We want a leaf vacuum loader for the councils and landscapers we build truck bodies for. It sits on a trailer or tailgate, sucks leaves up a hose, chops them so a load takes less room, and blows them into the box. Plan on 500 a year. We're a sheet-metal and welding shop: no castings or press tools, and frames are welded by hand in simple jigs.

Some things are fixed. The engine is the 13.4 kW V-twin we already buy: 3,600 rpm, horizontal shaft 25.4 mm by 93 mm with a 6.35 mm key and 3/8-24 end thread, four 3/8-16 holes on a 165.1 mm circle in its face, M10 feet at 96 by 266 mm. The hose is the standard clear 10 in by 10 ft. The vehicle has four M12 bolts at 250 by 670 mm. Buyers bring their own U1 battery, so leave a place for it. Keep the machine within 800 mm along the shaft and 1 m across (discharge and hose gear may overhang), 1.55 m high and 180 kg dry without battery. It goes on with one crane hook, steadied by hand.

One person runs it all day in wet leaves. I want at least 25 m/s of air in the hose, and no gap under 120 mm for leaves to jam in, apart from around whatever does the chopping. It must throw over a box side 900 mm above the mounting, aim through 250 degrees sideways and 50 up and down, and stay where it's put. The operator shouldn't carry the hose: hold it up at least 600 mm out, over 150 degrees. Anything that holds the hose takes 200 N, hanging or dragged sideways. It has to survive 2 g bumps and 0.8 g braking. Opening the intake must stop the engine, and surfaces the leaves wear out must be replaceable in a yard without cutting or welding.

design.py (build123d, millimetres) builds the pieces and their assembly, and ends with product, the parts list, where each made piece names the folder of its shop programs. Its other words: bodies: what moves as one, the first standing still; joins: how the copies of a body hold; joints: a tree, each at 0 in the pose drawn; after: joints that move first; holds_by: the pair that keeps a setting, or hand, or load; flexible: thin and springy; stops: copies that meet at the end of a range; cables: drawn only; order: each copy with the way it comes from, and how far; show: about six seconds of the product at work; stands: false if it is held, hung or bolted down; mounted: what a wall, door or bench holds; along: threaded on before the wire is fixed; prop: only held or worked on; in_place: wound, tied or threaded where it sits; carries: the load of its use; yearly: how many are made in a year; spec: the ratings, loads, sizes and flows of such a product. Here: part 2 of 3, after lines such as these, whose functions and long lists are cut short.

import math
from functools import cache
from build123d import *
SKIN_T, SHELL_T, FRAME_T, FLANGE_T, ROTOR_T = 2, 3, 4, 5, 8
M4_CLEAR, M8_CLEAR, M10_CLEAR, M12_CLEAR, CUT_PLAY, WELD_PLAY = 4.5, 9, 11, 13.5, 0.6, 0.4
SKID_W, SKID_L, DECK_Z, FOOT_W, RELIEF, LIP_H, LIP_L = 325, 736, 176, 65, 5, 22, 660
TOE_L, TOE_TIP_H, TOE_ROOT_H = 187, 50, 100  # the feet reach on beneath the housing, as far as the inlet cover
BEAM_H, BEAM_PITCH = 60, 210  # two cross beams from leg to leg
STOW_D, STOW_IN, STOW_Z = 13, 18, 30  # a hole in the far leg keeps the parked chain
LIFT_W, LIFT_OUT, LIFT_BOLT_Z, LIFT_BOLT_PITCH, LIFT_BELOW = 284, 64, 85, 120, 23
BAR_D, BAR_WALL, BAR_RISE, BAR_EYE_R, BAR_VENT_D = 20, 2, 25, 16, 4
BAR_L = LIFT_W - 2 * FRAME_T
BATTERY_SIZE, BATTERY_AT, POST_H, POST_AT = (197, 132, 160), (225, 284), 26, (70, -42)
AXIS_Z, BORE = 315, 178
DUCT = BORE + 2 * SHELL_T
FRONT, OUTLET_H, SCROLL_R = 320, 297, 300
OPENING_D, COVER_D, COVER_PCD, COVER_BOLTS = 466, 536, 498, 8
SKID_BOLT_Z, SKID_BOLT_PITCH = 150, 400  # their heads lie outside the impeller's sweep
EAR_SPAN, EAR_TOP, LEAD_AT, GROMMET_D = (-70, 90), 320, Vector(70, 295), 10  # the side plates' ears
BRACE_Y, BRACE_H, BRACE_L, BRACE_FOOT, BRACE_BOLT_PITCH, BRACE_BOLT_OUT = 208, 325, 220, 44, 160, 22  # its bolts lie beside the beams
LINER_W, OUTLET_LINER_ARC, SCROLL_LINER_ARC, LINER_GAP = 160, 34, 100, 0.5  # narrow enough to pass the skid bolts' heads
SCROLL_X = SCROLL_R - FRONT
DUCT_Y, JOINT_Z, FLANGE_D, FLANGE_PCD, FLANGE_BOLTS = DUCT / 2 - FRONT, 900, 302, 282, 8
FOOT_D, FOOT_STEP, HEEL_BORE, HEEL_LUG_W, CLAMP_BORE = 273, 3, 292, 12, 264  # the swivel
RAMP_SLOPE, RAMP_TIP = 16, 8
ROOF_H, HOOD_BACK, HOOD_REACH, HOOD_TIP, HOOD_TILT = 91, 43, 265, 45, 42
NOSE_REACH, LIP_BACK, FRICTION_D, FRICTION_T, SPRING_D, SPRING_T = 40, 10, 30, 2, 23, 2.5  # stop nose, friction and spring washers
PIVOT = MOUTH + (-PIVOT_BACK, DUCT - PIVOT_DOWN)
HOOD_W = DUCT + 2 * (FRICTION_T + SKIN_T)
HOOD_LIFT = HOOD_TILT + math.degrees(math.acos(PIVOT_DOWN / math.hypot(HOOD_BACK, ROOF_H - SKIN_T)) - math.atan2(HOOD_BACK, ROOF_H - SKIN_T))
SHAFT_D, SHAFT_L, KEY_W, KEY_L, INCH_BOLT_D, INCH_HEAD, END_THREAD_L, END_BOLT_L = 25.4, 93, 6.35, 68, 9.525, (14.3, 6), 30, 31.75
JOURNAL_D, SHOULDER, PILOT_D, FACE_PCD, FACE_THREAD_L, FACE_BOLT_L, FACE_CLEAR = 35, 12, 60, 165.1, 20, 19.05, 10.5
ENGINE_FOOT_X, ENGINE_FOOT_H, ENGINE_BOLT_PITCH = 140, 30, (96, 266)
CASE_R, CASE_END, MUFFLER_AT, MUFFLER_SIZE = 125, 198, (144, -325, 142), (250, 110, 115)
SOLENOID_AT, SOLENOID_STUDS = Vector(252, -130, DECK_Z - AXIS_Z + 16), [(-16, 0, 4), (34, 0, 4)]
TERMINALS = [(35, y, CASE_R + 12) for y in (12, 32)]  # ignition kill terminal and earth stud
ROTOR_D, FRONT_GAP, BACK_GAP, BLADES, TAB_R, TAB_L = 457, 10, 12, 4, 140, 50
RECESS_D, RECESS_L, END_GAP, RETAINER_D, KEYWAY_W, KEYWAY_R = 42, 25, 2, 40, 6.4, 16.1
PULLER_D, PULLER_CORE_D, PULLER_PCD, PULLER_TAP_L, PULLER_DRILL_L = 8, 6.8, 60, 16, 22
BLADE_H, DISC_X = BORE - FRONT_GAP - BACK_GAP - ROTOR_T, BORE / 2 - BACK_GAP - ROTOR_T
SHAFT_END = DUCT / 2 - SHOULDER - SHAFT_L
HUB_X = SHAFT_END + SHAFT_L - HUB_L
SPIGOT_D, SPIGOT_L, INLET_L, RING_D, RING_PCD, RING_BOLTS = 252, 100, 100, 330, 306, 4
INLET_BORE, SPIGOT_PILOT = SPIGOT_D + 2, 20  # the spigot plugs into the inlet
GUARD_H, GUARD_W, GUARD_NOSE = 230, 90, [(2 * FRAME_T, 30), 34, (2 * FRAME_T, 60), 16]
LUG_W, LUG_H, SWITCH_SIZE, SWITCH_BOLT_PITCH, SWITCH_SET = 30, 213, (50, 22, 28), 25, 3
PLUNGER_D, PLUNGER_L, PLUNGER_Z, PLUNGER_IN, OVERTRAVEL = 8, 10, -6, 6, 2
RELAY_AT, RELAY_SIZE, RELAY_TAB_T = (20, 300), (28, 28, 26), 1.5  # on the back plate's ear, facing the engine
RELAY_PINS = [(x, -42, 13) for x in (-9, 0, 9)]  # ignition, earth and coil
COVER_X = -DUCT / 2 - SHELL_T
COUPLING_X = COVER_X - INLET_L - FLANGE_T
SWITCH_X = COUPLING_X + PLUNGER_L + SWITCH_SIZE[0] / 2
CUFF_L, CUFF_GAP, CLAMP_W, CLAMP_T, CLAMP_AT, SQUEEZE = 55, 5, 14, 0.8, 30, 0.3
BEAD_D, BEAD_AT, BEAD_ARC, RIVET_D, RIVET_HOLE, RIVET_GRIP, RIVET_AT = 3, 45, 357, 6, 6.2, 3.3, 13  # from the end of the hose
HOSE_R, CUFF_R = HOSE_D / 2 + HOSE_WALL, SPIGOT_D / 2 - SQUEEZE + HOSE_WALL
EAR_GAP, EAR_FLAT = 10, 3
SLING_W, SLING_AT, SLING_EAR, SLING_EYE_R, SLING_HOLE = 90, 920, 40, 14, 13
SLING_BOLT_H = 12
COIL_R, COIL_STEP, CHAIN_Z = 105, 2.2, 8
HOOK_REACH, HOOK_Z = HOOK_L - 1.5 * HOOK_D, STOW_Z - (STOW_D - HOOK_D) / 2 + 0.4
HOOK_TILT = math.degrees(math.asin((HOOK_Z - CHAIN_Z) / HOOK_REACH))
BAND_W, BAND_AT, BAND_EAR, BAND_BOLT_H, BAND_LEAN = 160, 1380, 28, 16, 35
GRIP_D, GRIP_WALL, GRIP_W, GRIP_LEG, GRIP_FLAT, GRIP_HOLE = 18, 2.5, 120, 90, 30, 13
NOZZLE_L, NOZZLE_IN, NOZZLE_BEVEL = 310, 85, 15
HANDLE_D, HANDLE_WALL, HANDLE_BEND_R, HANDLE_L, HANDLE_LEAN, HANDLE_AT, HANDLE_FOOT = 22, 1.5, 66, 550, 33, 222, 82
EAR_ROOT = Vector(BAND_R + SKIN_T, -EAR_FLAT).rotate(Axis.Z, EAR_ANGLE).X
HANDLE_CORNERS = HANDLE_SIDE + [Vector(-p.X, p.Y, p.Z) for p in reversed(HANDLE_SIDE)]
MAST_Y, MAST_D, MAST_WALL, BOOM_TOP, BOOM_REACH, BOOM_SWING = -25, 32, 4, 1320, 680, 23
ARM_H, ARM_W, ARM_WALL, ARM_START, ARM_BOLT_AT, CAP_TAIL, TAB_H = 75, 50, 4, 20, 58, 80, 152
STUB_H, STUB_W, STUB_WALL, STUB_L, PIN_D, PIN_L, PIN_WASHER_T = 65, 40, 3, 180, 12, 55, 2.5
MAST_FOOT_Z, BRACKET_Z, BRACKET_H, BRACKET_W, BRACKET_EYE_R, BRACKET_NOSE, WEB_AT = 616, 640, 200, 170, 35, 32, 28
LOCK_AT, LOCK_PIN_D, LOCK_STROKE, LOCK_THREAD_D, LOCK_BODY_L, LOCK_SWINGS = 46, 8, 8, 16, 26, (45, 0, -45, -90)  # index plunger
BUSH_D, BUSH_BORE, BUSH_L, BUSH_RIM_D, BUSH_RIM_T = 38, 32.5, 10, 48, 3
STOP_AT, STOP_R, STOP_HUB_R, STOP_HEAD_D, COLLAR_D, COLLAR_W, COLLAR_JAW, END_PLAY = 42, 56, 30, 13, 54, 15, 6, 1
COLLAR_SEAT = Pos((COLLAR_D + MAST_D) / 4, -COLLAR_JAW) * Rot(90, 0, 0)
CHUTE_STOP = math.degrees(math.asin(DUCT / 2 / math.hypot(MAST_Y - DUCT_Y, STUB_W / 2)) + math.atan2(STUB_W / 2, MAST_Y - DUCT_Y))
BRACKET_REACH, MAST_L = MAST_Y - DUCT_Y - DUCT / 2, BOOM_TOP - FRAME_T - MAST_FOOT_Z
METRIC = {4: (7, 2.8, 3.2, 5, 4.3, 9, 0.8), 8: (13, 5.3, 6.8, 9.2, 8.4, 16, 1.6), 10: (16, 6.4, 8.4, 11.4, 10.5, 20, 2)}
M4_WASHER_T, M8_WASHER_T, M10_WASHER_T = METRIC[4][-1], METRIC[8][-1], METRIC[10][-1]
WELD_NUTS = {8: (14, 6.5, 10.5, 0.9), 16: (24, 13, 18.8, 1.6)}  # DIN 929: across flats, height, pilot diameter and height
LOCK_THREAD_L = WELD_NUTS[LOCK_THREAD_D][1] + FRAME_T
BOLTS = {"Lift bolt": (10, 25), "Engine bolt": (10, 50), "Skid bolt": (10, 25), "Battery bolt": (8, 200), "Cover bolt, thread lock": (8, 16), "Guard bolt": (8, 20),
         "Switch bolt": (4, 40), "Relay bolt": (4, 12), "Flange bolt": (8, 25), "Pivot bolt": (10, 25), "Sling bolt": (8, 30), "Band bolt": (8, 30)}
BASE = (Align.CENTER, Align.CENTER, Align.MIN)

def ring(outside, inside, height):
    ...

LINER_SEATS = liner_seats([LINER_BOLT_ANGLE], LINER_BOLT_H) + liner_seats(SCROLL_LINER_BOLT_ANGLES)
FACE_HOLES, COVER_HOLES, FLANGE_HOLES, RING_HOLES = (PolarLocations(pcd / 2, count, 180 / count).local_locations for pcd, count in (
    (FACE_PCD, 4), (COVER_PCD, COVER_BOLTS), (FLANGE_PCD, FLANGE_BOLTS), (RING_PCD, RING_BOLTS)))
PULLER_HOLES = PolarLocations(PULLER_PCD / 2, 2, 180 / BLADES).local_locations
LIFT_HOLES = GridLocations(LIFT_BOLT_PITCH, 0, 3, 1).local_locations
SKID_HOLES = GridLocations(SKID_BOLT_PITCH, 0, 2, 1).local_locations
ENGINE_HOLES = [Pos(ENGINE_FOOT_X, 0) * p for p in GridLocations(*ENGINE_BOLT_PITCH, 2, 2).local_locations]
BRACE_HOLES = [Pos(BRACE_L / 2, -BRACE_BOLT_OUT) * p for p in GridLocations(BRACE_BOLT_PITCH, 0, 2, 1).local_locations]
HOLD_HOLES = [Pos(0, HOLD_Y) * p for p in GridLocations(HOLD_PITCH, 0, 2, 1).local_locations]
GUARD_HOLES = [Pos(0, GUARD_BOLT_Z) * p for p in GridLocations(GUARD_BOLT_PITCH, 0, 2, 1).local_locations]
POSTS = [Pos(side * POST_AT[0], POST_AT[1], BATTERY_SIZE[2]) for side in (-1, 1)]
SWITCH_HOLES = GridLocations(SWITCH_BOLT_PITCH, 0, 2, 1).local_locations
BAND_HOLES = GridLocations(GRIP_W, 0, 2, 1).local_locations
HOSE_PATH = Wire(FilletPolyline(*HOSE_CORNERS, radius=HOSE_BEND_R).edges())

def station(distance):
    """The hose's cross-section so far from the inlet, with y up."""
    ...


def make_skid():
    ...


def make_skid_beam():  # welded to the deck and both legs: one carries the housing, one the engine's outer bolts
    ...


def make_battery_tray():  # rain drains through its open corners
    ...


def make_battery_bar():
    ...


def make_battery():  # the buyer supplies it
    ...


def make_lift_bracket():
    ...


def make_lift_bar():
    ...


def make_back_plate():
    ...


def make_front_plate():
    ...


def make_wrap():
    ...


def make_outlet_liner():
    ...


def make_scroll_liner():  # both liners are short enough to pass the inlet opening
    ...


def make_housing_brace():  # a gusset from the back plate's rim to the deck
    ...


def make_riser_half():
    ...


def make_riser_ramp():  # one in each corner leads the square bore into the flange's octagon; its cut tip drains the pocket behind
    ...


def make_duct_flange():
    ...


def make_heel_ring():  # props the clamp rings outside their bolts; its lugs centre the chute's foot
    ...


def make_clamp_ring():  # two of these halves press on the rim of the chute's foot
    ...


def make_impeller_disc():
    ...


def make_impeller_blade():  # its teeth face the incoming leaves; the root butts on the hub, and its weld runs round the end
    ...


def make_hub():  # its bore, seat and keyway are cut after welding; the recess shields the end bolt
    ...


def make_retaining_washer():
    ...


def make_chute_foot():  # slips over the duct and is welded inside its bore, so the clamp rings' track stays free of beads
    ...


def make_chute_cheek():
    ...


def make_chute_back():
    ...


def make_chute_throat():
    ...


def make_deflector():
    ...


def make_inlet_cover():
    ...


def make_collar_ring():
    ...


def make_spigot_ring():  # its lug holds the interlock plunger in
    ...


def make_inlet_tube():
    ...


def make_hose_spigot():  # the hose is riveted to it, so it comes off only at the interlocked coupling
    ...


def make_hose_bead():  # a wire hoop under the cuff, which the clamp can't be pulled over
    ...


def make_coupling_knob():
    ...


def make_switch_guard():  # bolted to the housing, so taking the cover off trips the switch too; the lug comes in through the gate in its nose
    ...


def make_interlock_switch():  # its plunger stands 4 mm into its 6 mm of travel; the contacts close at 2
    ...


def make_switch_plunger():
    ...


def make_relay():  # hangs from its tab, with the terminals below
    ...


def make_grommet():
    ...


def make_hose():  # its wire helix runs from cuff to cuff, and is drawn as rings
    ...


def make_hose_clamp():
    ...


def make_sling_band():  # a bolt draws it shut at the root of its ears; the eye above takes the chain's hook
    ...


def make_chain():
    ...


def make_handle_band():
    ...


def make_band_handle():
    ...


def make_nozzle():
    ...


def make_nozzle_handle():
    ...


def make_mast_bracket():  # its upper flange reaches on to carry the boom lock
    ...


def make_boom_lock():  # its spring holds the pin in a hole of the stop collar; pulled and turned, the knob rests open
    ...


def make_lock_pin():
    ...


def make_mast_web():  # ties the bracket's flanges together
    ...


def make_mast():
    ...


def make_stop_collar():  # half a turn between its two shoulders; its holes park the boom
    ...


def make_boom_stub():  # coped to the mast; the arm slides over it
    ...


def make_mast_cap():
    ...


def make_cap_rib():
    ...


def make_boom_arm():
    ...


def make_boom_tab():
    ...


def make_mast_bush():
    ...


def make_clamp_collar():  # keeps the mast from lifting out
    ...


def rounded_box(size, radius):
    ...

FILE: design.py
@cache
def make_engine_block():
    deck = DECK_Z - AXIS_Z
    with BuildPart() as block:
        with BuildSketch(Plane.XY):
            Polygon((-SHELL_T, 0), (CASE_END, 0), (CASE_END, CASE_R), (28, CASE_R), (16, 98), (0, 95), (0, PILOT_D / 2), (-SHELL_T, PILOT_D / 2), align=None)
        revolve(axis=Axis.X)
        with Locations((ENGINE_FOOT_X, 0, deck)):
            Box(146, 300, ENGINE_FOOT_H, align=BASE)
            Box(114, 200, 110, align=BASE)
        with BuildSketch(Plane.YZ.offset(82)):
            with PolarLocations(CASE_R, 4, 172, 40, endpoint=True), Locations((0, 0)):
                Rectangle(10, 4)  # crankcase ribs
        extrude(amount=CASE_END - 82)
        for bank in (45, -45):
            with Locations(Rot(bank, 0, 0) * Pos(130, 0, 0)):
                Box(104, 96, 255, align=BASE)
                with Locations(*[(0, 0, z) for z in range(135, 250, 14)]):
                    Box(130, 124, 4)  # cooling fins
                with Locations((0, 0, 270)):
                    add(rounded_box((96, 88, 56), 14))  # valve cover
        with Locations(SOLENOID_AT):  # starter solenoid on its bracket
            Box(84, 30, 8)
            with Locations((8, 0, 14)):
                Cylinder(15, 26, rotation=(90, 0, 0))
            with Locations(*SOLENOID_STUDS):
                Cylinder(6, 6, align=BASE)
        with Locations(*TERMINALS):
            Cylinder(2.5, 24, align=(Align.CENTER, Align.CENTER, Align.MAX))
        with Locations((0, 0, deck)), Locations(*ENGINE_HOLES):
            Hole(M10_CLEAR / 2, ENGINE_FOOT_H)
        with Locations(Plane.YZ.location):
            Hole(JOURNAL_D / 2 + 0.04, 60)
            with Locations(*FACE_HOLES):
                Hole(INCH_BOLT_D / 2, FACE_THREAD_L)
    return block.part


def make_crankshaft():
    with BuildPart() as shaft:
        Cylinder(SHAFT_D / 2, SHAFT_L, align=BASE)
        with Locations((0, 0, SHAFT_L)):
            Cylinder(JOURNAL_D / 2, SHOULDER + 60, align=BASE)
        with Locations((SHAFT_D / 2, 0)):
            Box(KEY_W, KEY_W, KEY_L, align=BASE, mode=Mode.SUBTRACT)
        Hole(INCH_BOLT_D / 2, END_THREAD_L)
    return shaft.part


@cache
def make_engine_shroud():
    rows = {CASE_END: [(70, -116), (170, -30), (228, 150), (125, 240)], 262: [(70, -116), (165, -30), (222, 145), (122, 235)], 322: [(55, -112), (122, -35), (140, 95), (70, 165)]}
    with BuildPart() as shroud:
        for x, side in rows.items():
            with BuildSketch(Plane.YZ.offset(x)) as row:
                Polygon(*side, *[(-y, z) for y, z in reversed(side)], align=None)
                fillet(row.vertices(), 45)
        loft(ruled=True)
        with BuildSketch(Plane.XY) as starter:  # recoil starter
            Polygon((322, 0), (372, 0), (372, 88), (328, 102), (328, 110), (322, 110), align=None)
            fillet(starter.vertices().group_by(Axis.X)[-1].sort_by(Axis.Y)[-1], 18)
        revolve(axis=Axis.X)
        with BuildSketch(Plane.YZ.offset(338)):
            with PolarLocations(88, 24):
                Rectangle(36, 8)  # cooling slots
        extrude(amount=40, mode=Mode.SUBTRACT)
        with Locations(Plane.YZ.offset(328).location), PolarLocations(105, 4, 52):
            Cylinder(4.5, 5, align=BASE)
        with Locations((300, 110, 195)):
            add(rounded_box((44, 60, 50), 12))  # key switch pod
        with Locations((338, 108, 50)):
            add(rounded_box((22, 30, 70), 9))  # starter grip
        add(make_engine_block(), mode=Mode.SUBTRACT)
    return shroud.part


def make_fuel_tank():
    with BuildPart() as tank:
        for z, inset in ((264, 10), (276, 2), (366, 0), (374, 0), (394, 22)):
            with BuildSketch(Plane((172, -198, z))):
                RectangleRounded(266 - 2 * inset, 184 - 2 * inset, 32 - inset)
        loft(ruled=True)
        with BuildSketch(Plane((172, -198, 366))):
            RectangleRounded(274, 192, 36)  # seam
        extrude(amount=5)
        with BuildSketch(Plane((136, -190, 394))):  # filler cap
            Circle(31)
            with PolarLocations(34, 10):
                Circle(6, mode=Mode.SUBTRACT)
        extrude(amount=28)
        with Locations(Pos(160, -286, 284) * Rot(90, 0, 0)), GridLocations(190, 0, 2, 1):
            Cylinder(8, 18)  # mounting screws
        with Locations((130, -185, 235), (230, -185, 200)):
            Box(40, 60, 66, align=BASE)  # brackets
        add([make_engine_block(), make_engine_shroud()], mode=Mode.SUBTRACT)
    return tank.part


def make_air_cleaner():
    with BuildPart() as cleaner:
        with Locations((214, 0, 326)):
            add(rounded_box((168, 196, 158), 18))
        with BuildSketch(Plane((214, 0, 352))):
            RectangleRounded(178, 202, 22)  # lid seam
        extrude(amount=12)
        with Locations((214, 0, 400)):
            add(rounded_box((150, 150, 26), 8))
        with Locations((214, 0, 410)), GridLocations(0, 110, 1, 2):
            Cylinder(16, 14)  # lid knobs
        with Locations((165, 0, 200)):
            Box(66, 70, 60, align=BASE)  # carburettor
        add([make_engine_block(), make_engine_shroud()], mode=Mode.SUBTRACT)
    return cleaner.part


@cache
def make_muffler():
    with BuildPart() as muffler:
        with Locations(MUFFLER_AT):
            add(rounded_box(MUFFLER_SIZE, 22))
            with Locations(Pos(69, -MUFFLER_SIZE[1] / 2, -6) * Rot(90, 0, 0)):
                Cylinder(22, 24)  # spark arrester
                with Locations((0, 0, 12)), PolarLocations(11, 5):
                    Hole(4, 10)
            with Locations((-14, 85, -20)):
                Cylinder(18, 110, rotation=(90, 0, 0))  # exhaust pipe
            with Locations((40, 75, -72)):
                Box(110, 110, 40)  # heat shield
        add([make_engine_block(), make_engine_shroud()], mode=Mode.SUBTRACT)
    return muffler.part


def make_muffler_guard():
    length, depth, height = MUFFLER_SIZE
    with BuildPart() as guard:
        with BuildSketch(*[Plane.YZ.offset(x) for x in range(-130, 125, 18)]):
            RectangleRounded(depth + 20, height + 20, 24)
            RectangleRounded(depth + 12, height + 12, 20, mode=Mode.SUBTRACT)
            with Locations((depth / 2, 0)):
                Rectangle(depth, 2 * height, mode=Mode.SUBTRACT)
        extrude(amount=4)
        with Locations((-2, -10, height / 2 + 4), (-2, -10, -height / 2 - 4)):
            Box(length + 6, 6, 8)
        with BuildSketch(Plane((69, -depth / 2 - 5, -6), z_dir=(0, -1, 0))):
            Circle(31)
        extrude(amount=6)
        with Locations(Pos(69, -depth / 2, -6) * Rot(90, 0, 0)):
            Hole(27, 20)
    return guard.part


def make_oil_filter():
    with BuildPart() as oil_filter:
        with Locations(Pos(62, -172, -40) * Rot(0, 30, 0) * Rot(25, 0, 0)):
            Cylinder(36, 84)
        fillet(oil_filter.edges().filter_by(GeomType.CIRCLE), 8)
        with Locations((58, -135, -10)):
            Cylinder(18, 70, rotation=(90, 0, 0))
        add(make_engine_block(), mode=Mode.SUBTRACT)
    return oil_filter.part


# Fasteners

def hex_bolt(d, length, head=None):
    flats, height = head or METRIC[d][:2]
    with BuildPart() as bolt:
        with BuildSketch():
            RegularPolygon(flats / 2, 6, major_radius=False)
        extrude(amount=height)
        Cylinder(d / 2, length, align=(Align.CENTER, Align.CENTER, Align.MAX))
    return bolt.part


def socket_screw(d, length, head_d, top_d, height, key):
    with BuildPart() as screw:
        with BuildSketch(Plane.XZ):
            Polygon((0, -length), (d / 2, -length), (d / 2, 0), (head_d / 2, 0), (head_d / 2, height / 3), (top_d / 2, height), (0, height), align=None)
        revolve(axis=Axis.Z)
        with BuildSketch(Plane.XY.offset(height)):
            RegularPolygon(key / 2, 6, major_radius=False)
        extrude(amount=-3, mode=Mode.SUBTRACT)
    return screw.part


def make_shoulder_bolt():  # its nut seats on the shoulder, so the arm isn't crushed
    with BuildPart() as bolt:
        with BuildSketch(Plane.XZ):
            Polygon((0, -PIN_L - 16), (5, -PIN_L - 16), (5, -PIN_L), (PIN_D / 2, -PIN_L), (PIN_D / 2, 0), (9, 0), (9, 9), (0, 9), align=None)
        revolve(axis=Axis.Z)
        with BuildSketch(Plane.XY.offset(9)):
            RegularPolygon(6 / 2, 6, major_radius=False)
        extrude(amount=-5, mode=Mode.SUBTRACT)
    return bolt.part


def make_tube_plug():  # its thin ribs fold back in the bore
    bore = HANDLE_D - 2 * HANDLE_WALL
    with BuildPart() as plug:
        Cylinder(HANDLE_D / 2, 1.5, align=BASE)
        with Locations((0, 0, -12)):
            add(ring(bore - 3, bore - 5.4, 12))
        with Locations(*[(0, 0, -z) for z in (4, 7, 10)]):
            add(ring(bore + 0.8, bore - 4, 0.8))
    return plug.part


def hex_nut(d, flats, height, crown=0):
    with BuildPart() as nut:
        with BuildSketch():
            RegularPolygon(flats / 2, 6, major_radius=False)
        extrude(amount=height)
        if crown:
            Cylinder(0.45 * flats, crown, align=BASE)
        Hole(d / 2)
    return nut.part

def weld_nut(d):
    flats, height, pilot_d, pilot_h = WELD_NUTS[d]
    with BuildPart() as nut:
        add(hex_nut(d, flats, height))
        add(Pos(0, 0, -pilot_h) * ring(pilot_d, d + 0.6, pilot_h))
    return nut.part


def make_hose_rivet():
    with BuildPart() as rivet:
        with BuildSketch(Plane.XZ):
            Polygon((0, 3.6), (3, 2.8), (5.25, 0), (RIVET_D / 2, 0), (RIVET_D / 2, -RIVET_GRIP), (5.25, -RIVET_GRIP), (3, -RIVET_GRIP - 2.8), (0, -RIVET_GRIP - 3.6), align=None)
        revolve(axis=Axis.Z)
    return rivet.part


def under(seat, grip):
    """The far side of a bolted joint."""
    return seat * Pos(0, 0, -grip) * Rot(180, 0, 0)


FAN = Pos(0, 0, AXIS_Z) * Plane.YZ.location
SKID = Pos(DUCT / 2 + SKID_W / 2, 0, 0)
ENGINE = Pos(DUCT / 2, 0, AXIS_Z)
BRACE = Pos(DUCT / 2, BRACE_Y, DECK_Z)
BATTERY = Pos(*BATTERY_AT, DECK_Z + SKIN_T)
SWIVEL = Pos(0, DUCT_Y, JOINT_Z)
CHUTE = SWIVEL * Pos(0, 0, FOOT_STEP) * Rot(90, 0, 0)
HINGE = CHUTE * Pos(PIVOT)
MAST = Pos(0, MAST_Y, 0)
BRACKET = MAST * Pos(0, -BRACKET_REACH, BRACKET_Z + BRACKET_H / 2)
BOOM = MAST * Rot(0, 0, 180 + BOOM_SWING)
ARM = BOOM * Pos(0, 0, BOOM_TOP - ARM_H / 2)
SWITCH = Pos(SWITCH_X, 0, AXIS_Z + GUARD_H - FRAME_T - SWITCH_SIZE[2] / 2)
RELAY = FAN * Pos(*RELAY_AT, DUCT / 2)
CHAIN = Pos(DUCT / 2 - TOE_L + STOW_IN - HOOK_REACH * math.cos(math.radians(HOOK_TILT)), (SKID_L - FRAME_T) / 2, CHAIN_Z) * Rot(0, 0, 180)
SLING = station(SLING_AT).location
BAND = station(BAND_AT).location * Rot(0, 0, -BAND_LEAN)
HOSE_END = station(HOSE_PATH.length).location
NOZZLE = HOSE_END * Pos(0, 0, -NOZZLE_IN)
LIFTS = [SKID * Rot(0, 0, side) * Pos(0, SKID_L / 2, LIFT_BOLT_Z) for side in (180, 0)]
PIVOT_SEATS = [HINGE * Rot(side, 0, 0) * Pos(0, 0, HOOD_W / 2) for side in (0, 180)]
BOOM_SEAT = ARM * Pos(ARM_BOLT_AT, ARM_W / 2, (ARM_H - STUB_H) / 4 - ARM_WALL / 2) * Rot(-90, 0, 0)
SLING_SEAT = SLING * Pos(EAR_GAP / 2 + SKIN_T, EAR_ROOT + SLING_BOLT_H) * Rot(0, 90, 0)
GRIP = BAND * Pos(-EAR_GAP / 2 - SKIN_T - GRIP_WALL, EAR_ROOT + BAND_BOLT_H - GRIP_HOLE) * Rot(0, 90, 0)
COLLAR = BOOM * Pos(0, 0, BRACKET_Z - BUSH_RIM_T - END_PLAY - COLLAR_W / 2) * Rot(0, 0, -90)
STOP_SEAT = MAST * Pos(0, -STOP_AT, BRACKET_Z + BRACKET_H)
LOCK = under(MAST * Pos(0, LOCK_AT, BRACKET_Z + BRACKET_H), LOCK_THREAD_L)
PLUNGER = SWITCH * Pos(-SWITCH_SIZE[0] / 2 - PLUNGER_L, 0, PLUNGER_Z) * Rot(0, 90, 0)
RAMP = Pos(BORE / 2, 0, -FLANGE_T) * Rot(0, 90 - RAMP_SLOPE, 0) * Pos(SKIN_T * math.tan(math.radians(RAMP_SLOPE)), 0)

def fan(x, flip=False):
    """A plane across the crankshaft; flipped, it faces the inlet."""
    return FAN * Pos(0, 0, x) * Rot(180 * flip, 0, 0)


if __name__ == "__main__":
    bolt = {name: hex_bolt(*size) for name, size in BOLTS.items()}
    nut = {d: hex_nut(d, size[0], size[2], size[3]) for d, size in METRIC.items()}
    washer = {d: ring(size[5], size[4], size[6]) for d, size in METRIC.items()}
    lift_bracket, lift_bar, riser_half, clamp_ring, blade, cheek = make_lift_bracket(), make_lift_bar(), make_riser_half(), make_clamp_ring(), make_impeller_blade(), make_chute_cheek()
    hose_clamp, mast_bush, beam, ramp, bead = make_hose_clamp(), make_mast_bush(), make_skid_beam(), make_riser_ramp(), make_hose_bead()
    m8_weld_nut, liner_bolt, friction_washer = weld_nut(8), socket_screw(8, 20, 14, 7, 4.4, 5), ring(FRICTION_D, 10.5, FRICTION_T)
    lift_seats = [lift * Pos(0, FRAME_T) * Rot(-90, 0, 0) * p for lift in LIFTS for p in LIFT_HOLES]
    engine_seats = [Pos(DUCT / 2, 0, DECK_Z - FRAME_T) * p * Rot(180, 0, 0) for p in ENGINE_HOLES]
    skid_seats = [fan(BORE / 2) * Pos(0, SKID_BOLT_Z - AXIS_Z) * p * Rot(180, 0, 0) for p in SKID_HOLES]
    brace_seats = [BRACE * Pos(0, 0, FRAME_T) * p for p in BRACE_HOLES]
    hold_seats = [BATTERY * Pos(0, 0, BATTERY_SIZE[2] + FLANGE_T) * p for p in HOLD_HOLES]
    guard_seats = [fan(-DUCT / 2 - FRAME_T) * p * Rot(180, 0, 0) for p in GUARD_HOLES]
    cuffs = [station(0).location, under(HOSE_END, 0)]
    cover_seats = [fan(COVER_X, True) * p for p in COVER_HOLES]
    coupling_seats = [fan(COUPLING_X - FLANGE_T, True) * p for p in RING_HOLES]
    switch_seats = [Pos(SWITCH_X, 0, AXIS_Z + GUARD_H) * p for p in SWITCH_HOLES]
    flange_seats = [SWIVEL * Pos(0, 0, FLANGE_T + SHELL_T) * p for p in FLANGE_HOLES]
    band_seats = [GRIP * p * Pos(0, GRIP_HOLE, -GRIP_WALL) * Rot(180, 0, 0) for p in BAND_HOLES]
    assembly = Compound(children=[
        SKID * make_skid(),  # Skid-1
        *[Pos(DUCT / 2 + x, 0, DECK_Z - FRAME_T) * Plane.YZ.location * beam for x in (0, BEAM_PITCH)],  # Skid beam
        BATTERY * Pos(0, 0, -SKIN_T) * make_battery_tray(),  # Battery tray-1
        BATTERY * make_battery(),  # Battery-1
        BATTERY * Pos(0, 0, BATTERY_SIZE[2]) * make_battery_bar(),  # Battery bar-1
        *[p * bolt["Battery bolt"] for p in hold_seats],  # Battery bolt
        *[under(p, FLANGE_T + BATTERY_SIZE[2] + SKIN_T + FRAME_T) * nut[8] for p in hold_seats],  # Battery nut
        *[lift * lift_bracket for lift in LIFTS],  # Lift bracket
        *[lift * Pos(-BAR_L / 2, LIFT_OUT, BAR_RISE) * Rot(0, 90, 0) * lift_bar for lift in LIFTS],  # Lift bar
        *[p * washer[10] for p in lift_seats],  # Lift washer
        *[p * Pos(0, 0, M10_WASHER_T) * bolt["Lift bolt"] for p in lift_seats],  # Lift bolt
        *[under(p, 2 * FRAME_T) * nut[10] for p in lift_seats],  # Lift nut
        ENGINE * make_engine_block(),  # Engine block-1
        ENGINE * make_engine_shroud(),  # Engine shroud-1
        ENGINE * make_fuel_tank(),  # Fuel tank-1
        ENGINE * make_air_cleaner(),  # Air cleaner-1
        ENGINE * make_muffler(),  # Muffler-1
        ENGINE * Pos(MUFFLER_AT) * make_muffler_guard(),  # Muffler guard-1
        ENGINE * make_oil_filter(),  # Oil filter-1
        fan(SHAFT_END) * make_crankshaft(),  # Crankshaft-1
        *[p * bolt["Engine bolt"] for p in engine_seats],  # Engine bolt
        *[under(p, FRAME_T + ENGINE_FOOT_H) * washer[10] for p in engine_seats],  # Engine washer
        *[under(p, FRAME_T + ENGINE_FOOT_H + M10_WASHER_T) * nut[10] for p in engine_seats],  # Engine nut
        fan(BORE / 2) * make_back_plate(),  # Back plate-1
        fan(-DUCT / 2) * make_front_plate(),  # Front plate-1
        FAN * make_wrap(),  # Wrap-1
        *[under(p, 2 * SHELL_T) * m8_weld_nut for p in cover_seats],  # Weld nut
        *[Pos(0, DUCT_Y, AXIS_Z + OUTLET_H) * Rot(0, 0, turn) * riser_half for turn in (0, 180)],  # Riser half
        *[SWIVEL * Rot(0, 0, turn) * RAMP * ramp for turn in range(45, 360, 90)],  # Riser ramp
        SWIVEL * Pos(0, 0, -FLANGE_T) * make_duct_flange(),  # Duct flange-1
        SWIVEL * make_heel_ring(),  # Heel ring-1
        *[fan(BORE / 2, True) * p * hex_bolt(INCH_BOLT_D, FACE_BOLT_L, INCH_HEAD) for p in FACE_HOLES],  # Face bolt, thread lock
        BRACE * make_housing_brace(),  # Housing brace-1
        *[p * washer[10] for p in skid_seats + brace_seats],  # Skid washer
        *[p * Pos(0, 0, M10_WASHER_T) * bolt["Skid bolt"] for p in skid_seats + brace_seats],  # Skid bolt
        *[under(p, SHELL_T + FRAME_T) * nut[10] for p in skid_seats],  # Skid nut
        *[under(p, 2 * FRAME_T) * nut[10] for p in brace_seats],  # Skid nut
        FAN * make_outlet_liner(),  # Outlet liner-1
        FAN * make_scroll_liner(),  # Scroll liner-1
        *[FAN * under(p, 2 * SHELL_T + 0.05) * liner_bolt for p in LINER_SEATS],  # Liner bolt
        *[FAN * p * washer[8] for p in LINER_SEATS],  # Liner washer
        *[FAN * p * Pos(0, 0, M8_WASHER_T) * nut[8] for p in LINER_SEATS],  # Liner nut
        fan(DISC_X) * make_impeller_disc(),  # Impeller disc-1
        *[fan(DISC_X) * Rot(0, 0, 360 * k / BLADES) * Rot(-90, 0, 0) * blade for k in range(BLADES)],  # Impeller blade
        fan(HUB_X) * make_hub(),  # Hub-1
        fan(SHAFT_END) * Pos(SHAFT_D / 2, 0) * Box(KEY_W, KEY_W, KEY_L, align=BASE),  # Key-1
        fan(HUB_X + RECESS_L, True) * make_retaining_washer(),  # Retaining washer-1
        fan(HUB_X + RECESS_L - ROTOR_T, True) * hex_bolt(INCH_BOLT_D, END_BOLT_L, INCH_HEAD),  # End bolt-1
        fan(COVER_X) * make_inlet_cover(),  # Inlet cover-1
        fan(COVER_X, True) * make_inlet_tube(),  # Inlet tube-1
        fan(COUPLING_X) * make_collar_ring(),  # Collar ring-1
        fan(COUPLING_X - FLANGE_T) * make_spigot_ring(),  # Spigot ring-1
        fan(COUPLING_X + SPIGOT_PILOT, True) * Rot(0, 0, 90) * make_hose_spigot(),  # Hose spigot-1
        *[p * bolt["Cover bolt, thread lock"] for p in cover_seats],  # Cover bolt, thread lock
        *[p * make_coupling_knob() for p in coupling_seats],  # Coupling knob
        *[under(p, 2 * FLANGE_T) * m8_weld_nut for p in coupling_seats],  # Coupling nut
        Pos(-DUCT / 2, 0, AXIS_Z + GUARD_H) * make_switch_guard(),  # Switch guard-1
        *[p * bolt["Guard bolt"] for p in guard_seats],  # Guard bolt
        *[under(p, FRAME_T + SHELL_T) * nut[8] for p in guard_seats],  # Guard nut
        PLUNGER * make_switch_plunger(),  # Switch plunger-1
        SWITCH * make_interlock_switch(),  # Interlock switch-1
        *[p * washer[4] for p in switch_seats],  # Switch washer
        *[p * Pos(0, 0, M4_WASHER_T) * bolt["Switch bolt"] for p in switch_seats],  # Switch bolt
        *[under(p, FRAME_T + SWITCH_SIZE[2]) * nut[4] for p in switch_seats],  # Switch nut
        *[fan(x) * Pos(LEAD_AT) * make_grommet() for x in (-DUCT / 2, BORE / 2)],  # Grommet
        RELAY * make_relay(),  # Relay-1
        RELAY * Pos(0, 0, RELAY_TAB_T) * bolt["Relay bolt"],  # Relay bolt-1
        under(RELAY, SHELL_T) * nut[4],  # Relay nut-1
        SWIVEL * make_chute_foot(),  # Chute foot-1
        *[CHUTE * Pos(0, 0, side * (DUCT - SKIN_T) / 2) * cheek for side in (1, -1)],  # Chute cheek
        CHUTE * make_chute_back(),  # Chute back-1
        CHUTE * make_chute_throat(),  # Chute throat-1
        *[SWIVEL * Pos(0, 0, FLANGE_T) * Rot(0, 0, turn) * clamp_ring for turn in (0, 180)],  # Clamp ring
        *[p * bolt["Flange bolt"] for p in flange_seats],  # Flange bolt
        *[under(p, SHELL_T + 2 * FLANGE_T) * nut[8] for p in flange_seats],  # Flange nut
        HINGE * Rot(0, 0, -HOOD_TILT) * make_deflector(),  # Deflector-1
        *[under(p, SKIN_T) * friction_washer for p in PIVOT_SEATS],  # Friction washer
        *[p * ring(SPRING_D, 10.5, SPRING_T) for p in PIVOT_SEATS],  # Pivot washer
        *[p * Pos(0, 0, SPRING_T) * bolt["Pivot bolt"] for p in PIVOT_SEATS],  # Pivot bolt
        *[under(p, 2 * SKIN_T + FRICTION_T) * nut[10] for p in PIVOT_SEATS],  # Pivot nut
        BRACKET * make_mast_bracket(),  # Mast bracket-1
        *[BRACKET * Pos(x, FRAME_T) * Plane.YZ.location * make_mast_web() for x in (-WEB_AT, WEB_AT)],  # Mast web
        LOCK * Pos(0, 0, FRAME_T - LOCK_THREAD_L) * weld_nut(LOCK_THREAD_D),  # Lock weld nut-1
        LOCK * make_boom_lock(),  # Boom lock-1
        LOCK * make_lock_pin(),  # Lock pin-1
        *[MAST * p * mast_bush for p in (Pos(0, 0, BRACKET_Z + BRACKET_H), Pos(0, 0, BRACKET_Z) * Rot(180, 0, 0))],  # Mast bush
        STOP_SEAT * socket_screw(8, 16, STOP_HEAD_D, STOP_HEAD_D, 8, 6),  # Stop screw-1
        under(STOP_SEAT, FRAME_T) * nut[8],  # Stop nut-1
        BOOM * Pos(0, 0, MAST_FOOT_Z) * make_mast(),  # Mast-1
        BOOM * Pos(0, 0, BRACKET_Z + BRACKET_H + BUSH_RIM_T) * make_stop_collar(),  # Stop collar-1
        COLLAR * make_clamp_collar(),  # Clamp collar-1
        COLLAR * COLLAR_SEAT * socket_screw(6, 16, 10, 10, 6, 5),  # Collar screw-1
        BOOM * Pos(0, 0, BOOM_TOP - ARM_WALL - STUB_H / 2) * make_boom_stub(),  # Boom stub-1
        BOOM * Pos(0, 0, BOOM_TOP - FRAME_T) * make_mast_cap(),  # Mast cap-1
        BOOM * Pos(-MAST_D / 2, 0, BOOM_TOP - FRAME_T) * Rot(90, 0, 0) * make_cap_rib(),  # Cap rib-1
        ARM * make_boom_arm(),  # Boom arm-1
        ARM * Pos(BOOM_REACH, 0) * Plane.YZ.location * make_boom_tab(),  # Boom tab-1
        *[p * ring(2 * PIN_D, PIN_D + 1, PIN_WASHER_T) for p in (BOOM_SEAT, under(BOOM_SEAT, ARM_W))],  # Boom washer
        BOOM_SEAT * Pos(0, 0, PIN_WASHER_T) * make_shoulder_bolt(),  # Shoulder bolt-1
        under(BOOM_SEAT, PIN_L - PIN_WASHER_T) * nut[10],  # Boom nut-1

        make_hose(),  # Hose-1
        *[p * Pos(0, 0, CLAMP_AT - CLAMP_W / 2) * Rot(0, 0, turn) * hose_clamp for p, turn in zip(cuffs, (0, -90))],  # Hose clamp
        *[p * Pos(0, 0, BEAD_AT) * bead for p in cuffs],  # Hose bead
        *[station(RIVET_AT).location * Rot(side, 0, 0) * Pos(0, 0, CUFF_R) * make_hose_rivet() for side in (-90, 90)],  # Hose rivet
        CHAIN * make_chain(),  # Chain-1
        SLING * make_sling_band(),  # Sling band-1
        SLING_SEAT * bolt["Sling bolt"],  # Sling bolt-1
        under(SLING_SEAT, EAR_GAP + 2 * SKIN_T) * nut[8],  # Sling nut-1
        BAND * make_handle_band(),  # Handle band-1
        GRIP * make_band_handle(),  # Band handle-1
        *[p * bolt["Band bolt"] for p in band_seats],  # Band bolt
        *[under(p, 2 * GRIP_WALL + EAR_GAP + 2 * SKIN_T) * nut[8] for p in band_seats],  # Band nut
        NOZZLE * make_nozzle(),  # Nozzle-1
        NOZZLE * make_nozzle_handle(),  # Nozzle handle-1
        *[NOZZLE * Pos(end) * make_tube_plug() for end in (HANDLE_CORNERS[0], HANDLE_CORNERS[-1])],  # Tube plug
    ])


def copies(name, count, first=1):
    return [f"{name}-{k}" for k in range(first, first + count)]


def made(material, finish, *names):
    return {name: {"folder": name.lower().replace(" ", "_"), "material": material, "finish": finish} for name in names}


def thread(d, pitch, start, end, male=False):
    return {"male": male, "d": d, "pitch": pitch, "from": list(start), "to": list(end)}


def axis(place, way=(0, 0, 1)):
    return list((place * Pos(way)).position - place.position)


def put(names, way, travel):
    return {"put": [names] if isinstance(names, str) else names, "from": list(way), "travel": travel}


def led(names, *moves):
    return {"put": [names] if isinstance(names, str) else names, "path": [list(move) for move in moves]}


def group(name, first, *steps):
    return {"group": name, "steps": [{"put": [first]}, *steps]}


def joined(how, piece, *others):
    return [[piece, other, how] for other in others]


def cable(d, finish, *through):
    return {"d": d, "finish": finish, "through": [["frame", list(place.position), way] for place, way in through]}


def liner_bolting(*firsts):
    steps = []
    for k in firsts:
        out = Vector(axis(FAN * LINER_SEATS[k - 1]))
        steps += [led(copies("Liner bolt", 2, k), -120 * out, (0, 0, 500) if k == 3 else (-200, 0, 0)), put(copies("Liner washer", 2, k), out, 15), put(copies("Liner nut", 2, k), out, 15)]
    return steps

S235, S355, ORANGE, BLACK = "mild steel S235", "structural steel S355", "#f26a21 paint", "black paint"
MOTOR = "petrol V-twin engine 570 cc 13.4 kW 3600 rpm, horizontal 1 in shaft, with tank, muffler and recoil starter"
SWITCH_UNIT = "sealed plunger switch, normally open, 6 mm travel, screw terminals, 12 V 5 A"
LOCK_UNIT = "spring index plunger M16 x 1.5, 8 mm pin, with rest position"
ENGINE_PARTS = {"Engine block": ("aluminium", 30000), "Engine shroud": (BLACK, 4000), "Fuel tank": ("#262626 plastic", 1800), "Air cleaner": ("black plastic", 1000),
                "Muffler": ("#6b655e paint", 2400), "Muffler guard": ("zinc steel", 400), "Oil filter": (BLACK, 300), "Crankshaft": ("steel", 800)}
ENGINE_THREADS = {"Engine block": [thread(INCH_BOLT_D, 25.4 / 16, (0, p.position.X, p.position.Y), (FACE_THREAD_L, p.position.X, p.position.Y)) for p in FACE_HOLES],
                  "Crankshaft": [thread(INCH_BOLT_D, 25.4 / 24, (0, 0, 0), (0, 0, END_THREAD_L))]}
NUTS = {"Lift": 10, "Engine": 10, "Skid": 10, "Battery": 8, "Liner": 8, "Guard": 8, "Switch": 4, "Relay": 4, "Flange": 8, "Pivot": 10, "Stop": 8, "Boom": 10, "Sling": 8, "Band": 8}
UP, DOWN, INLET, DRIVE, NEAR, FAR = (0, 0, 1), (0, 0, -1), (-1, 0, 0), (1, 0, 0), (0, -1, 0), (0, 1, 0)
AIM, SWING = [CHUTE_STOP - 270, 90 - CHUTE_STOP], [-90 - BOOM_SWING, 90 - BOOM_SWING]
LINER_MOVE = Vector(0, 165, 0).rotate(Axis.X, OUTLET_LINER_ARC + SCROLL_LINER_ARC / 2) + (0, -SCROLL_X, 0)

product = {
    "name": "Truck-mounted leaf vacuum loader",
    "yearly": 500,
    "pieces": {
        **made(S235, ORANGE, "Back plate", "Front plate", "Wrap", "Riser half", "Riser ramp", "Duct flange", "Heel ring", "Clamp ring", "Chute foot", "Chute cheek", "Chute back", "Chute throat", "Mast bracket", "Mast web", "Housing brace"),
        **made(S235, BLACK, "Skid", "Skid beam", "Battery tray", "Battery bar", "Lift bracket", "Lift bar", "Inlet cover", "Inlet tube", "Collar ring", "Spigot ring", "Hose spigot", "Hose bead", "Switch guard",
               "Deflector", "Stop collar", "Boom stub", "Mast cap", "Cap rib", "Boom arm", "Boom tab", "Sling band", "Handle band", "Band handle", "Nozzle", "Nozzle handle"),
        **made(S355, BLACK, "Outlet liner", "Scroll liner", "Impeller disc", "Impeller blade", "Mast"),
        **made(S355, "zinc steel", "Retaining washer"),
        "Hub": {"folder": "hub", "material": S355, "finish": BLACK, "threads": [thread(PULLER_D, 1.25, p.position, p.position + (0, 0, PULLER_TAP_L)) for p in PULLER_HOLES]},
        **{name: {"bought": MOTOR, "finish": finish, "grams": grams, "threads": ENGINE_THREADS.get(name, [])} for name, (finish, grams) in ENGINE_PARTS.items()},
        **{name: {"bought": f"ISO4017 M{d}x{length}", "finish": "zinc flake steel"} for name, (d, length) in BOLTS.items()},
        **{f"{name} nut": {"bought": f"ISO10511 M{d}", "finish": "zinc flake steel"} for name, d in NUTS.items()},
        **{f"{name} washer": {"bought": f"ISO7089 M{NUTS[name]}"} for name in ("Lift", "Engine", "Skid", "Liner", "Switch")},
        "Liner bolt": {"bought": "ISO7380 M8x20", "finish": "zinc flake steel"},
        "Stop screw": {"bought": "ISO4762 M8x16", "finish": "zinc flake steel"},
        "Shoulder bolt": {"bought": "shoulder screw ISO 7379 12 x 55 M10", "material": "steel", "finish": "zinc flake steel", "threads": [thread(10, 1.5, (0, 0, -PIN_L), (0, 0, -PIN_L - 16), True)]},
        "Boom washer": {"bought": "ISO7089 M12"},
        "Tube plug": {"bought": "ribbed plug for 22 mm tube", "material": "LDPE", "finish": "black plastic", "flexible": True},
        **{name: {"bought": f"hexagon weld nut DIN 929 M{d} x {pitch}", "material": "steel", "finish": finish, "threads": [thread(d, pitch, (0, 0, 0), (0, 0, WELD_NUTS[d][1]))]}
           for name, d, pitch, finish in (("Weld nut", 8, 1.25, ORANGE), ("Coupling nut", 8, 1.25, BLACK), ("Lock weld nut", LOCK_THREAD_D, 1.5, ORANGE))},
        "Face bolt, thread lock": {"bought": "hexagon bolt 3/8-16 UNC x 3/4 grade 5", "material": "steel", "finish": "zinc steel", "threads": [thread(INCH_BOLT_D, 25.4 / 16, (0, 0, 0), (0, 0, -FACE_BOLT_L), True)]},
        "Coupling knob": {"bought": "star knob 32 with steel hub and M8 x 20 stud", "material": "steel", "finish": "black plastic", "grams": 25, "threads": [thread(8, 1.25, (0, 0, 0), (0, 0, -20), True)]},
        "Boom lock": {"bought": LOCK_UNIT, "material": "steel", "finish": "zinc steel", "threads": [thread(LOCK_THREAD_D, 1.5, (0, 0, 0), (0, 0, -LOCK_THREAD_L), True)]},
        "Lock pin": {"bought": LOCK_UNIT, "material": "steel", "finish": "black plastic", "grams": 30},
        "Battery": {"bought": "lead-acid starter battery 12 V, group U1", "material": "PP", "finish": "black plastic", "grams": 7000, "prop": True},
        "Chain": {"bought": "long-link chain DIN 763 5 mm x 1 m with snap hook DIN 5299 8 x 80", "material": "steel", "finish": "zinc steel"},
        "Hose rivet": {"bought": f"RIVET {RIVET_D}x{RIVET_GRIP}", "finish": "zinc steel"},
        "End bolt": {"bought": "hexagon bolt 3/8-24 UNF x 1 1/4 grade 8, thread lock", "material": "steel", "finish": "zinc steel", "threads": [thread(INCH_BOLT_D, 25.4 / 24, (0, 0, 0), (0, 0, -END_BOLT_L), True)]},
        "Key": {"bought": f"square key 1/4 in x {KEY_L}", "material": "steel C45", "finish": "steel"},  # it ends with the shaft, so the retaining washer bears on the hub alone
        "Friction washer": {"bought": "fibre friction washer 10.5 x 30 x 2", "material": "phenolic laminate", "finish": "dark grey plastic"},
        "Pivot washer": {"bought": "conical spring washer DIN 6796 10", "material": "spring steel", "finish": "zinc flake steel"},  # tightened to 5 kN, so the deflector holds 45 N m; drawn flat
        "Mast bush": {"bought": "flanged nylon bush 32 x 38 x 13", "material": "PA6", "finish": "black plastic"},
        "Clamp collar": {"bought": "single-split clamp collar 32 x 54 x 15", "material": "steel", "finish": "zinc steel",
                         "threads": [thread(6, 1, *[(COLLAR_SEAT * Pos(0, 0, -COLLAR_JAW - z)).position for z in (0.8, COLLAR_W)])]},
        "Collar screw": {"bought": "ISO4762 M6x16", "finish": "zinc flake steel"},
        **{name: {"bought": SWITCH_UNIT, "material": "PA6", "finish": "grey plastic", "grams": grams} for name, grams in (("Interlock switch", 38), ("Switch plunger", 2))},
        "Relay": {"bought": "sealed 12 V changeover relay with bracket", "material": "PA6", "finish": "black plastic", "grams": 35},
        "Grommet": {"bought": "push-in grommet for a 10 mm hole in 3 mm sheet", "material": "rubber EPDM", "finish": "black rubber"},
        "Hose": {"bought": "clear urethane hose with wire helix and plain cuffs, 10 in x 10 ft", "material": "TPU", "finish": "#b4b4b4 translucent plastic", "grams": 7000, "flexible": True},
        "Hose clamp": {"bought": "worm-drive hose clamp 240-270 x 14", "material": "stainless steel 304", "finish": "stainless steel", "flexible": True},
    },
    "bodies": {
        "frame": ["Skid-1"],
        # after boring, the impeller is balanced on an arbor in two planes to G6.3, by grinding the disc's rim and the blades' corners
        "rotor": ["Crankshaft-1", "Key-1", "Hub-1", "Impeller disc-1", *copies("Impeller blade", BLADES), "Retaining washer-1", "End bolt-1"],
        "chute": ["Chute foot-1", "Chute back-1", "Chute throat-1", *[copy for name in ("Chute cheek", "Friction washer", "Pivot washer", "Pivot bolt", "Pivot nut") for copy in copies(name, 2)]],
        "hood": ["Deflector-1"],
        "boom": ["Mast-1", "Stop collar-1", "Clamp collar-1", "Collar screw-1", "Boom stub-1", "Mast cap-1", "Cap rib-1", "Boom arm-1", "Boom tab-1", *copies("Boom washer", 2), "Shoulder bolt-1", "Boom nut-1"],
        "pin": ["Lock pin-1"],
        "plunger": ["Switch plunger-1"],
    },
    "joins": [  # MIG welds; the weld nuts are projection welded
        *joined("weld", "Skid-1", *copies("Skid beam", 2), "Battery tray-1"),
        *[[f"Lift bar-{k}", f"Lift bracket-{k}", "weld"] for k in (1, 2)],
        *joined("weld", "Front plate-1", *copies("Weld nut", COVER_BOLTS)),
        *joined("weld", "Wrap-1", "Back plate-1", "Front plate-1", *copies("Riser half", 2)),
        ["Back plate-1", "Housing brace-1", "weld"],
        *[[f"Riser ramp-{k}", f"Riser half-{half}", "weld"] for k, half in ((1, 2), (2, 1), (2, 2), (3, 1), (4, 1), (4, 2))],
        *joined("weld", "Riser half-1", "Riser half-2", "Front plate-1", "Duct flange-1"),
        *joined("weld", "Riser half-2", "Back plate-1", "Duct flange-1", "Mast bracket-1"),
        *joined("weld", "Mast bracket-1", *copies("Mast web", 2), "Lock weld nut-1"),
        *joined("weld", "Impeller disc-1", "Hub-1", *copies("Impeller blade", BLADES)),
        *joined("weld", "Hub-1", *copies("Impeller blade", BLADES)),
        *joined("weld", "Collar ring-1", "Inlet tube-1", *copies("Coupling nut", RING_BOLTS)),
        ["Inlet cover-1", "Inlet tube-1", "weld"], *joined("weld", "Hose spigot-1", "Spigot ring-1", "Hose bead-1"),
        *[join for cheek in copies("Chute cheek", 2) for join in joined("weld", cheek, "Chute back-1", "Chute throat-1")],
        ["Duct flange-1", "Heel ring-1", "weld"],
        *joined("weld", "Chute foot-1", *copies("Chute cheek", 2), "Chute back-1", "Chute throat-1"),
        *joined("weld", "Mast-1", "Stop collar-1", "Boom stub-1", "Mast cap-1", "Cap rib-1"), ["Mast cap-1", "Cap rib-1", "weld"],
        ["Boom arm-1", "Boom tab-1", "weld"], *joined("weld", "Nozzle-1", "Nozzle handle-1", "Hose bead-2"),
        ["Clamp collar-1", "Mast-1", "clamp"], ["Chain-1", "Skid-1", "linked"], ["Grommet-1", "Front plate-1", "snap"], ["Grommet-2", "Back plate-1", "snap"],
        *joined("press", "Nozzle handle-1", *copies("Tube plug", 2)),
        *joined("clamp", "Hose-1", *copies("Hose clamp", 2), "Hose spigot-1", "Nozzle-1", "Sling band-1", "Handle band-1"),  # the hose clamps squeeze it onto spigot and nozzle
    ],
    "joints": [
        {"name": "impeller", "type": "hinge", "on": "frame", "moves": "rotor", "at": [DUCT / 2, 0, AXIS_Z], "axis": INLET},
        # to aim the chute the flange nuts are slackened and tightened again; the boom moves first only if it is in the way
        {"name": "aim", "type": "hinge", "on": "frame", "moves": "chute", "at": list(SWIVEL.position), "axis": UP, "range": AIM, "after": {"lock": LOCK_STROKE, "swing": SWING[0]}, "holds_by": ["Clamp ring-1", "Chute foot-1"]},
        {"name": "deflector", "type": "hinge", "on": "chute", "moves": "hood", "at": list(HINGE.position), "axis": NEAR, "range": [0, HOOD_LIFT], "holds_by": ["Friction washer-1", "Deflector-1"]},
        # in use the chain's hook goes in the sling's eye and a link in the tab's keyhole, and the hose leads the unlocked boom
        {"name": "swing", "type": "hinge", "on": "frame", "moves": "boom", "at": [0, MAST_Y, BRACKET_Z + BRACKET_H], "axis": UP, "range": SWING, "after": {"lock": LOCK_STROKE}, "holds_by": ["Lock pin-1", "Stop collar-1"]},
        {"name": "lock", "type": "slide", "on": "frame", "moves": "pin", "at": list(LOCK.position), "axis": DOWN, "range": [0, LOCK_STROKE], "holds_by": ["Boom lock-1", "Lock pin-1"]},
        {"name": "interlock", "type": "slide", "on": "frame", "moves": "plunger", "at": list(PLUNGER.position), "axis": DRIVE, "range": [0, OVERTRAVEL]},
    ],
    "stops": [
        {"joint": "deflector", "at": 0, "between": ["Deflector-1", "Chute cheek-1"]},
        {"joint": "deflector", "at": HOOD_LIFT, "between": ["Deflector-1", "Chute back-1"]},
        *[{"joint": "aim", "at": end, "between": [cheek, "Boom stub-1"]} for end, cheek in zip(AIM, copies("Chute cheek", 2))],
        *[{"joint": "swing", "at": end, "between": ["Stop collar-1", "Stop screw-1"]} for end in SWING],
        {"joint": "lock", "at": 0, "between": ["Lock pin-1", "Boom lock-1"]},
        {"joint": "interlock", "at": 0, "between": ["Switch plunger-1", "Spigot ring-1"]},
        {"joint": "interlock", "at": OVERTRAVEL, "between": ["Switch plunger-1", "Interlock switch-1"]},
    ],
    "cables": [
        # interlock leads: the key switch feeds the relay's coil through the plunger switch; with the hose or the cover off, the relay earths the ignition
        *[cable(3, "black rubber", (SWITCH * Pos(SWITCH_SIZE[0] / 2 + 6, 6 * side, 0), DRIVE), (Pos(COVER_X - 22 - 2 * side, LEAD_AT.X + 2 * side, AXIS_Z + GUARD_H), UP),
                *[(Pos(x, LEAD_AT.X + 1.6 * side, AXIS_Z + LEAD_AT.Y), DRIVE) for x in (COVER_X, -COVER_X)], *ends) for side, ends in zip((-1, 1), (
                    [(RELAY * Pos(28, -70, 20), NEAR), (RELAY * Pos(RELAY_PINS[2]), UP)],
                    [(ENGINE * Pos(108, 125, 285), DRIVE), (ENGINE * Pos(300, 115, 220), DOWN)]))],
        *[cable(3, "black rubber", (RELAY * Pos(pin), DOWN), (ENGINE * Pos(terminal), DOWN)) for pin, terminal in zip(RELAY_PINS, TERMINALS)],
        # battery leads: plus to the starter solenoid, minus to an engine bolt
        cable(8, "red rubber", (BATTERY * POSTS[1] * Pos(9, 0, POST_H - 8), DRIVE), (BATTERY * Pos(150, -60, 80), DOWN), (Pos(380, 120, DECK_Z + 6), NEAR), (Pos(380, -70, DECK_Z + 6), NEAR),
              (ENGINE * Pos(SOLENOID_AT + SOLENOID_STUDS[1] + (0, 6, 3)), NEAR)),
        cable(8, "black rubber", (BATTERY * POSTS[0] * Pos(9, 0, POST_H - 8), DRIVE), (BATTERY * Pos(20, -90, 150), (0.3, -0.5, -1)), (ENGINE * ENGINE_HOLES[3] * Pos(0, 0, DECK_Z - AXIS_Z + 46), DOWN)),
    ],
    "order": [
        {"put": ["Skid-1"]}, put("Skid beam-2", INLET, 230), put("Skid beam-1", INLET, 20), put("Battery tray-1", UP, 20),
        *[step for k, side in ((1, NEAR), (2, FAR)) for step in (
            group(f"lift handle {k}", f"Lift bracket-{k}", put(f"Lift bar-{k}", UP, 40)), put(f"@lift handle {k}", side, 20),
            put(copies("Lift washer", 3, 3 * k - 2), side, 80), put(copies("Lift bolt", 3, 3 * k - 2), side, 80), put(copies("Lift nut", 3, 3 * k - 2), -Vector(side), 30))],
        put([f"{name}-1" for name in ENGINE_PARTS], UP, 50), put(copies("Engine bolt", 4), DOWN, 60), put(copies("Engine washer", 4), UP, 20), put(copies("Engine nut", 4), UP, 20),
        group("front plate", "Front plate-1", put(copies("Weld nut", COVER_BOLTS), DRIVE, 20)),
        group("mast bracket", "Mast bracket-1", put("Lock weld nut-1", DOWN, 20), put(copies("Mast web", 2), FAR, 190)),
        group("housing", "Back plate-1", put("Wrap-1", INLET, 20), put("@front plate", INLET, 20), put("Riser half-1", UP, 20), put("Riser half-2", UP, 300),
              put(copies("Riser ramp", 4), UP, 140), put("Duct flange-1", UP, 20), put("Heel ring-1", UP, 20), put("Housing brace-1", DRIVE, 20), put("@mast bracket", FAR, 20)),
        put("@housing", INLET, 220), put(copies("Face bolt, thread lock", 4), INLET, 30),
        *[led(copies(name, 2), (-30, 0, 0), (0, 0, 120), (-200, 0, 0)) for name in ("Skid washer", "Skid bolt")], put(copies("Skid nut", 2), DRIVE, 20),
        put(copies("Skid washer", 2, 3), UP, 10), put(copies("Skid bolt", 2, 3), UP, 30), put(copies("Skid nut", 2, 3), DOWN, 20),
        led("Outlet liner-1", (0, 150, -60), (0, 135, 0), (-200, 0, 0)), *liner_bolting(1, 3), led("Scroll liner-1", LINER_MOVE, (-200, 0, 0)), *liner_bolting(5, 7, 9),
        group("impeller", "Impeller disc-1", put("Hub-1", INLET, 20), put(copies("Impeller blade", BLADES), INLET, 70)),
        put("Key-1", INLET, 160), put("@impeller", INLET, 200), put("Retaining washer-1", INLET, 120), put("End bolt-1", INLET, 140),
        group("collar", "Collar ring-1", put(copies("Coupling nut", RING_BOLTS), DRIVE, 20)), group("inlet", "Inlet cover-1", put("Inlet tube-1", INLET, 20), put("@collar", INLET, 20)),
        put("@inlet", INLET, 20), put(copies("Cover bolt, thread lock", COVER_BOLTS), INLET, 30),
        group("switch", "Switch guard-1", put(["Interlock switch-1", "Switch plunger-1"], FAR, 70), put(copies("Switch washer", 2), UP, 10), put(copies("Switch bolt", 2), UP, 50), put(copies("Switch nut", 2), DOWN, 12)),
        put("@switch", INLET, 150), put(copies("Guard bolt", 2), INLET, 30), put(copies("Guard nut", 2), DRIVE, 20),
        put(copies("Grommet", 2), INLET, 15),
        put("Relay-1", DRIVE, 30), put("Relay bolt-1", DRIVE, 25), put("Relay nut-1", INLET, 15),
        group("chute", "Chute cheek-2", put(["Chute back-1", "Chute throat-1"], NEAR, 20), put("Chute cheek-1", NEAR, 20), put("Chute foot-1", DOWN, 20)),
        put("@chute", UP, 20), put("Clamp ring-1", DRIVE, 160), put("Clamp ring-2", INLET, 160),
        *[led(copies(name, FLANGE_BOLTS // 2, k), (0, 0, z), (0, y, 0)) for name, z in (("Flange bolt", 30), ("Flange nut", -20)) for k, y in ((1, 500), (5, -200))],
        put("Deflector-1", (1, 0, 1), 250), put(copies("Friction washer", 2), INLET, 70),
        *[step for k, side in ((1, NEAR), (2, FAR)) for step in (put(f"Pivot washer-{k}", side, 10), put(f"Pivot bolt-{k}", side, 30), led(f"Pivot nut-{k}", -25 * Vector(side), (70, 0, 0), (200, 0, -250)))],

        put("Stop screw-1", UP, 25), put("Stop nut-1", DOWN, 20), put("Mast bush-1", UP, 20),
        group("mast", "Mast-1", put("Stop collar-1", DOWN, 250), put("Boom stub-1", axis(BOOM, DRIVE), 30), put("Mast cap-1", UP, 20), put("Cap rib-1", axis(BOOM, INLET), 70)), put("@mast", UP, 300),
        led("Mast bush-2", (0, 0, -36), (0, 100, 0)), led("Clamp collar-1", (0, 0, -23), (0, 100, 0)), put("Collar screw-1", axis(COLLAR * COLLAR_SEAT), 35),
        led(["Boom lock-1", "Lock pin-1"], (0, 0, -30), (0, 100, 0)),
        group("arm", "Boom arm-1", put("Boom tab-1", axis(BOOM, DRIVE), 20)), put("@arm", axis(BOOM, DRIVE), STUB_L),
        put("Boom washer-1", axis(BOOM_SEAT), 10), put("Shoulder bolt-1", axis(BOOM_SEAT), 80), put("Boom washer-2", axis(BOOM_SEAT, DOWN), 20), put("Boom nut-1", axis(BOOM_SEAT, DOWN), 20),
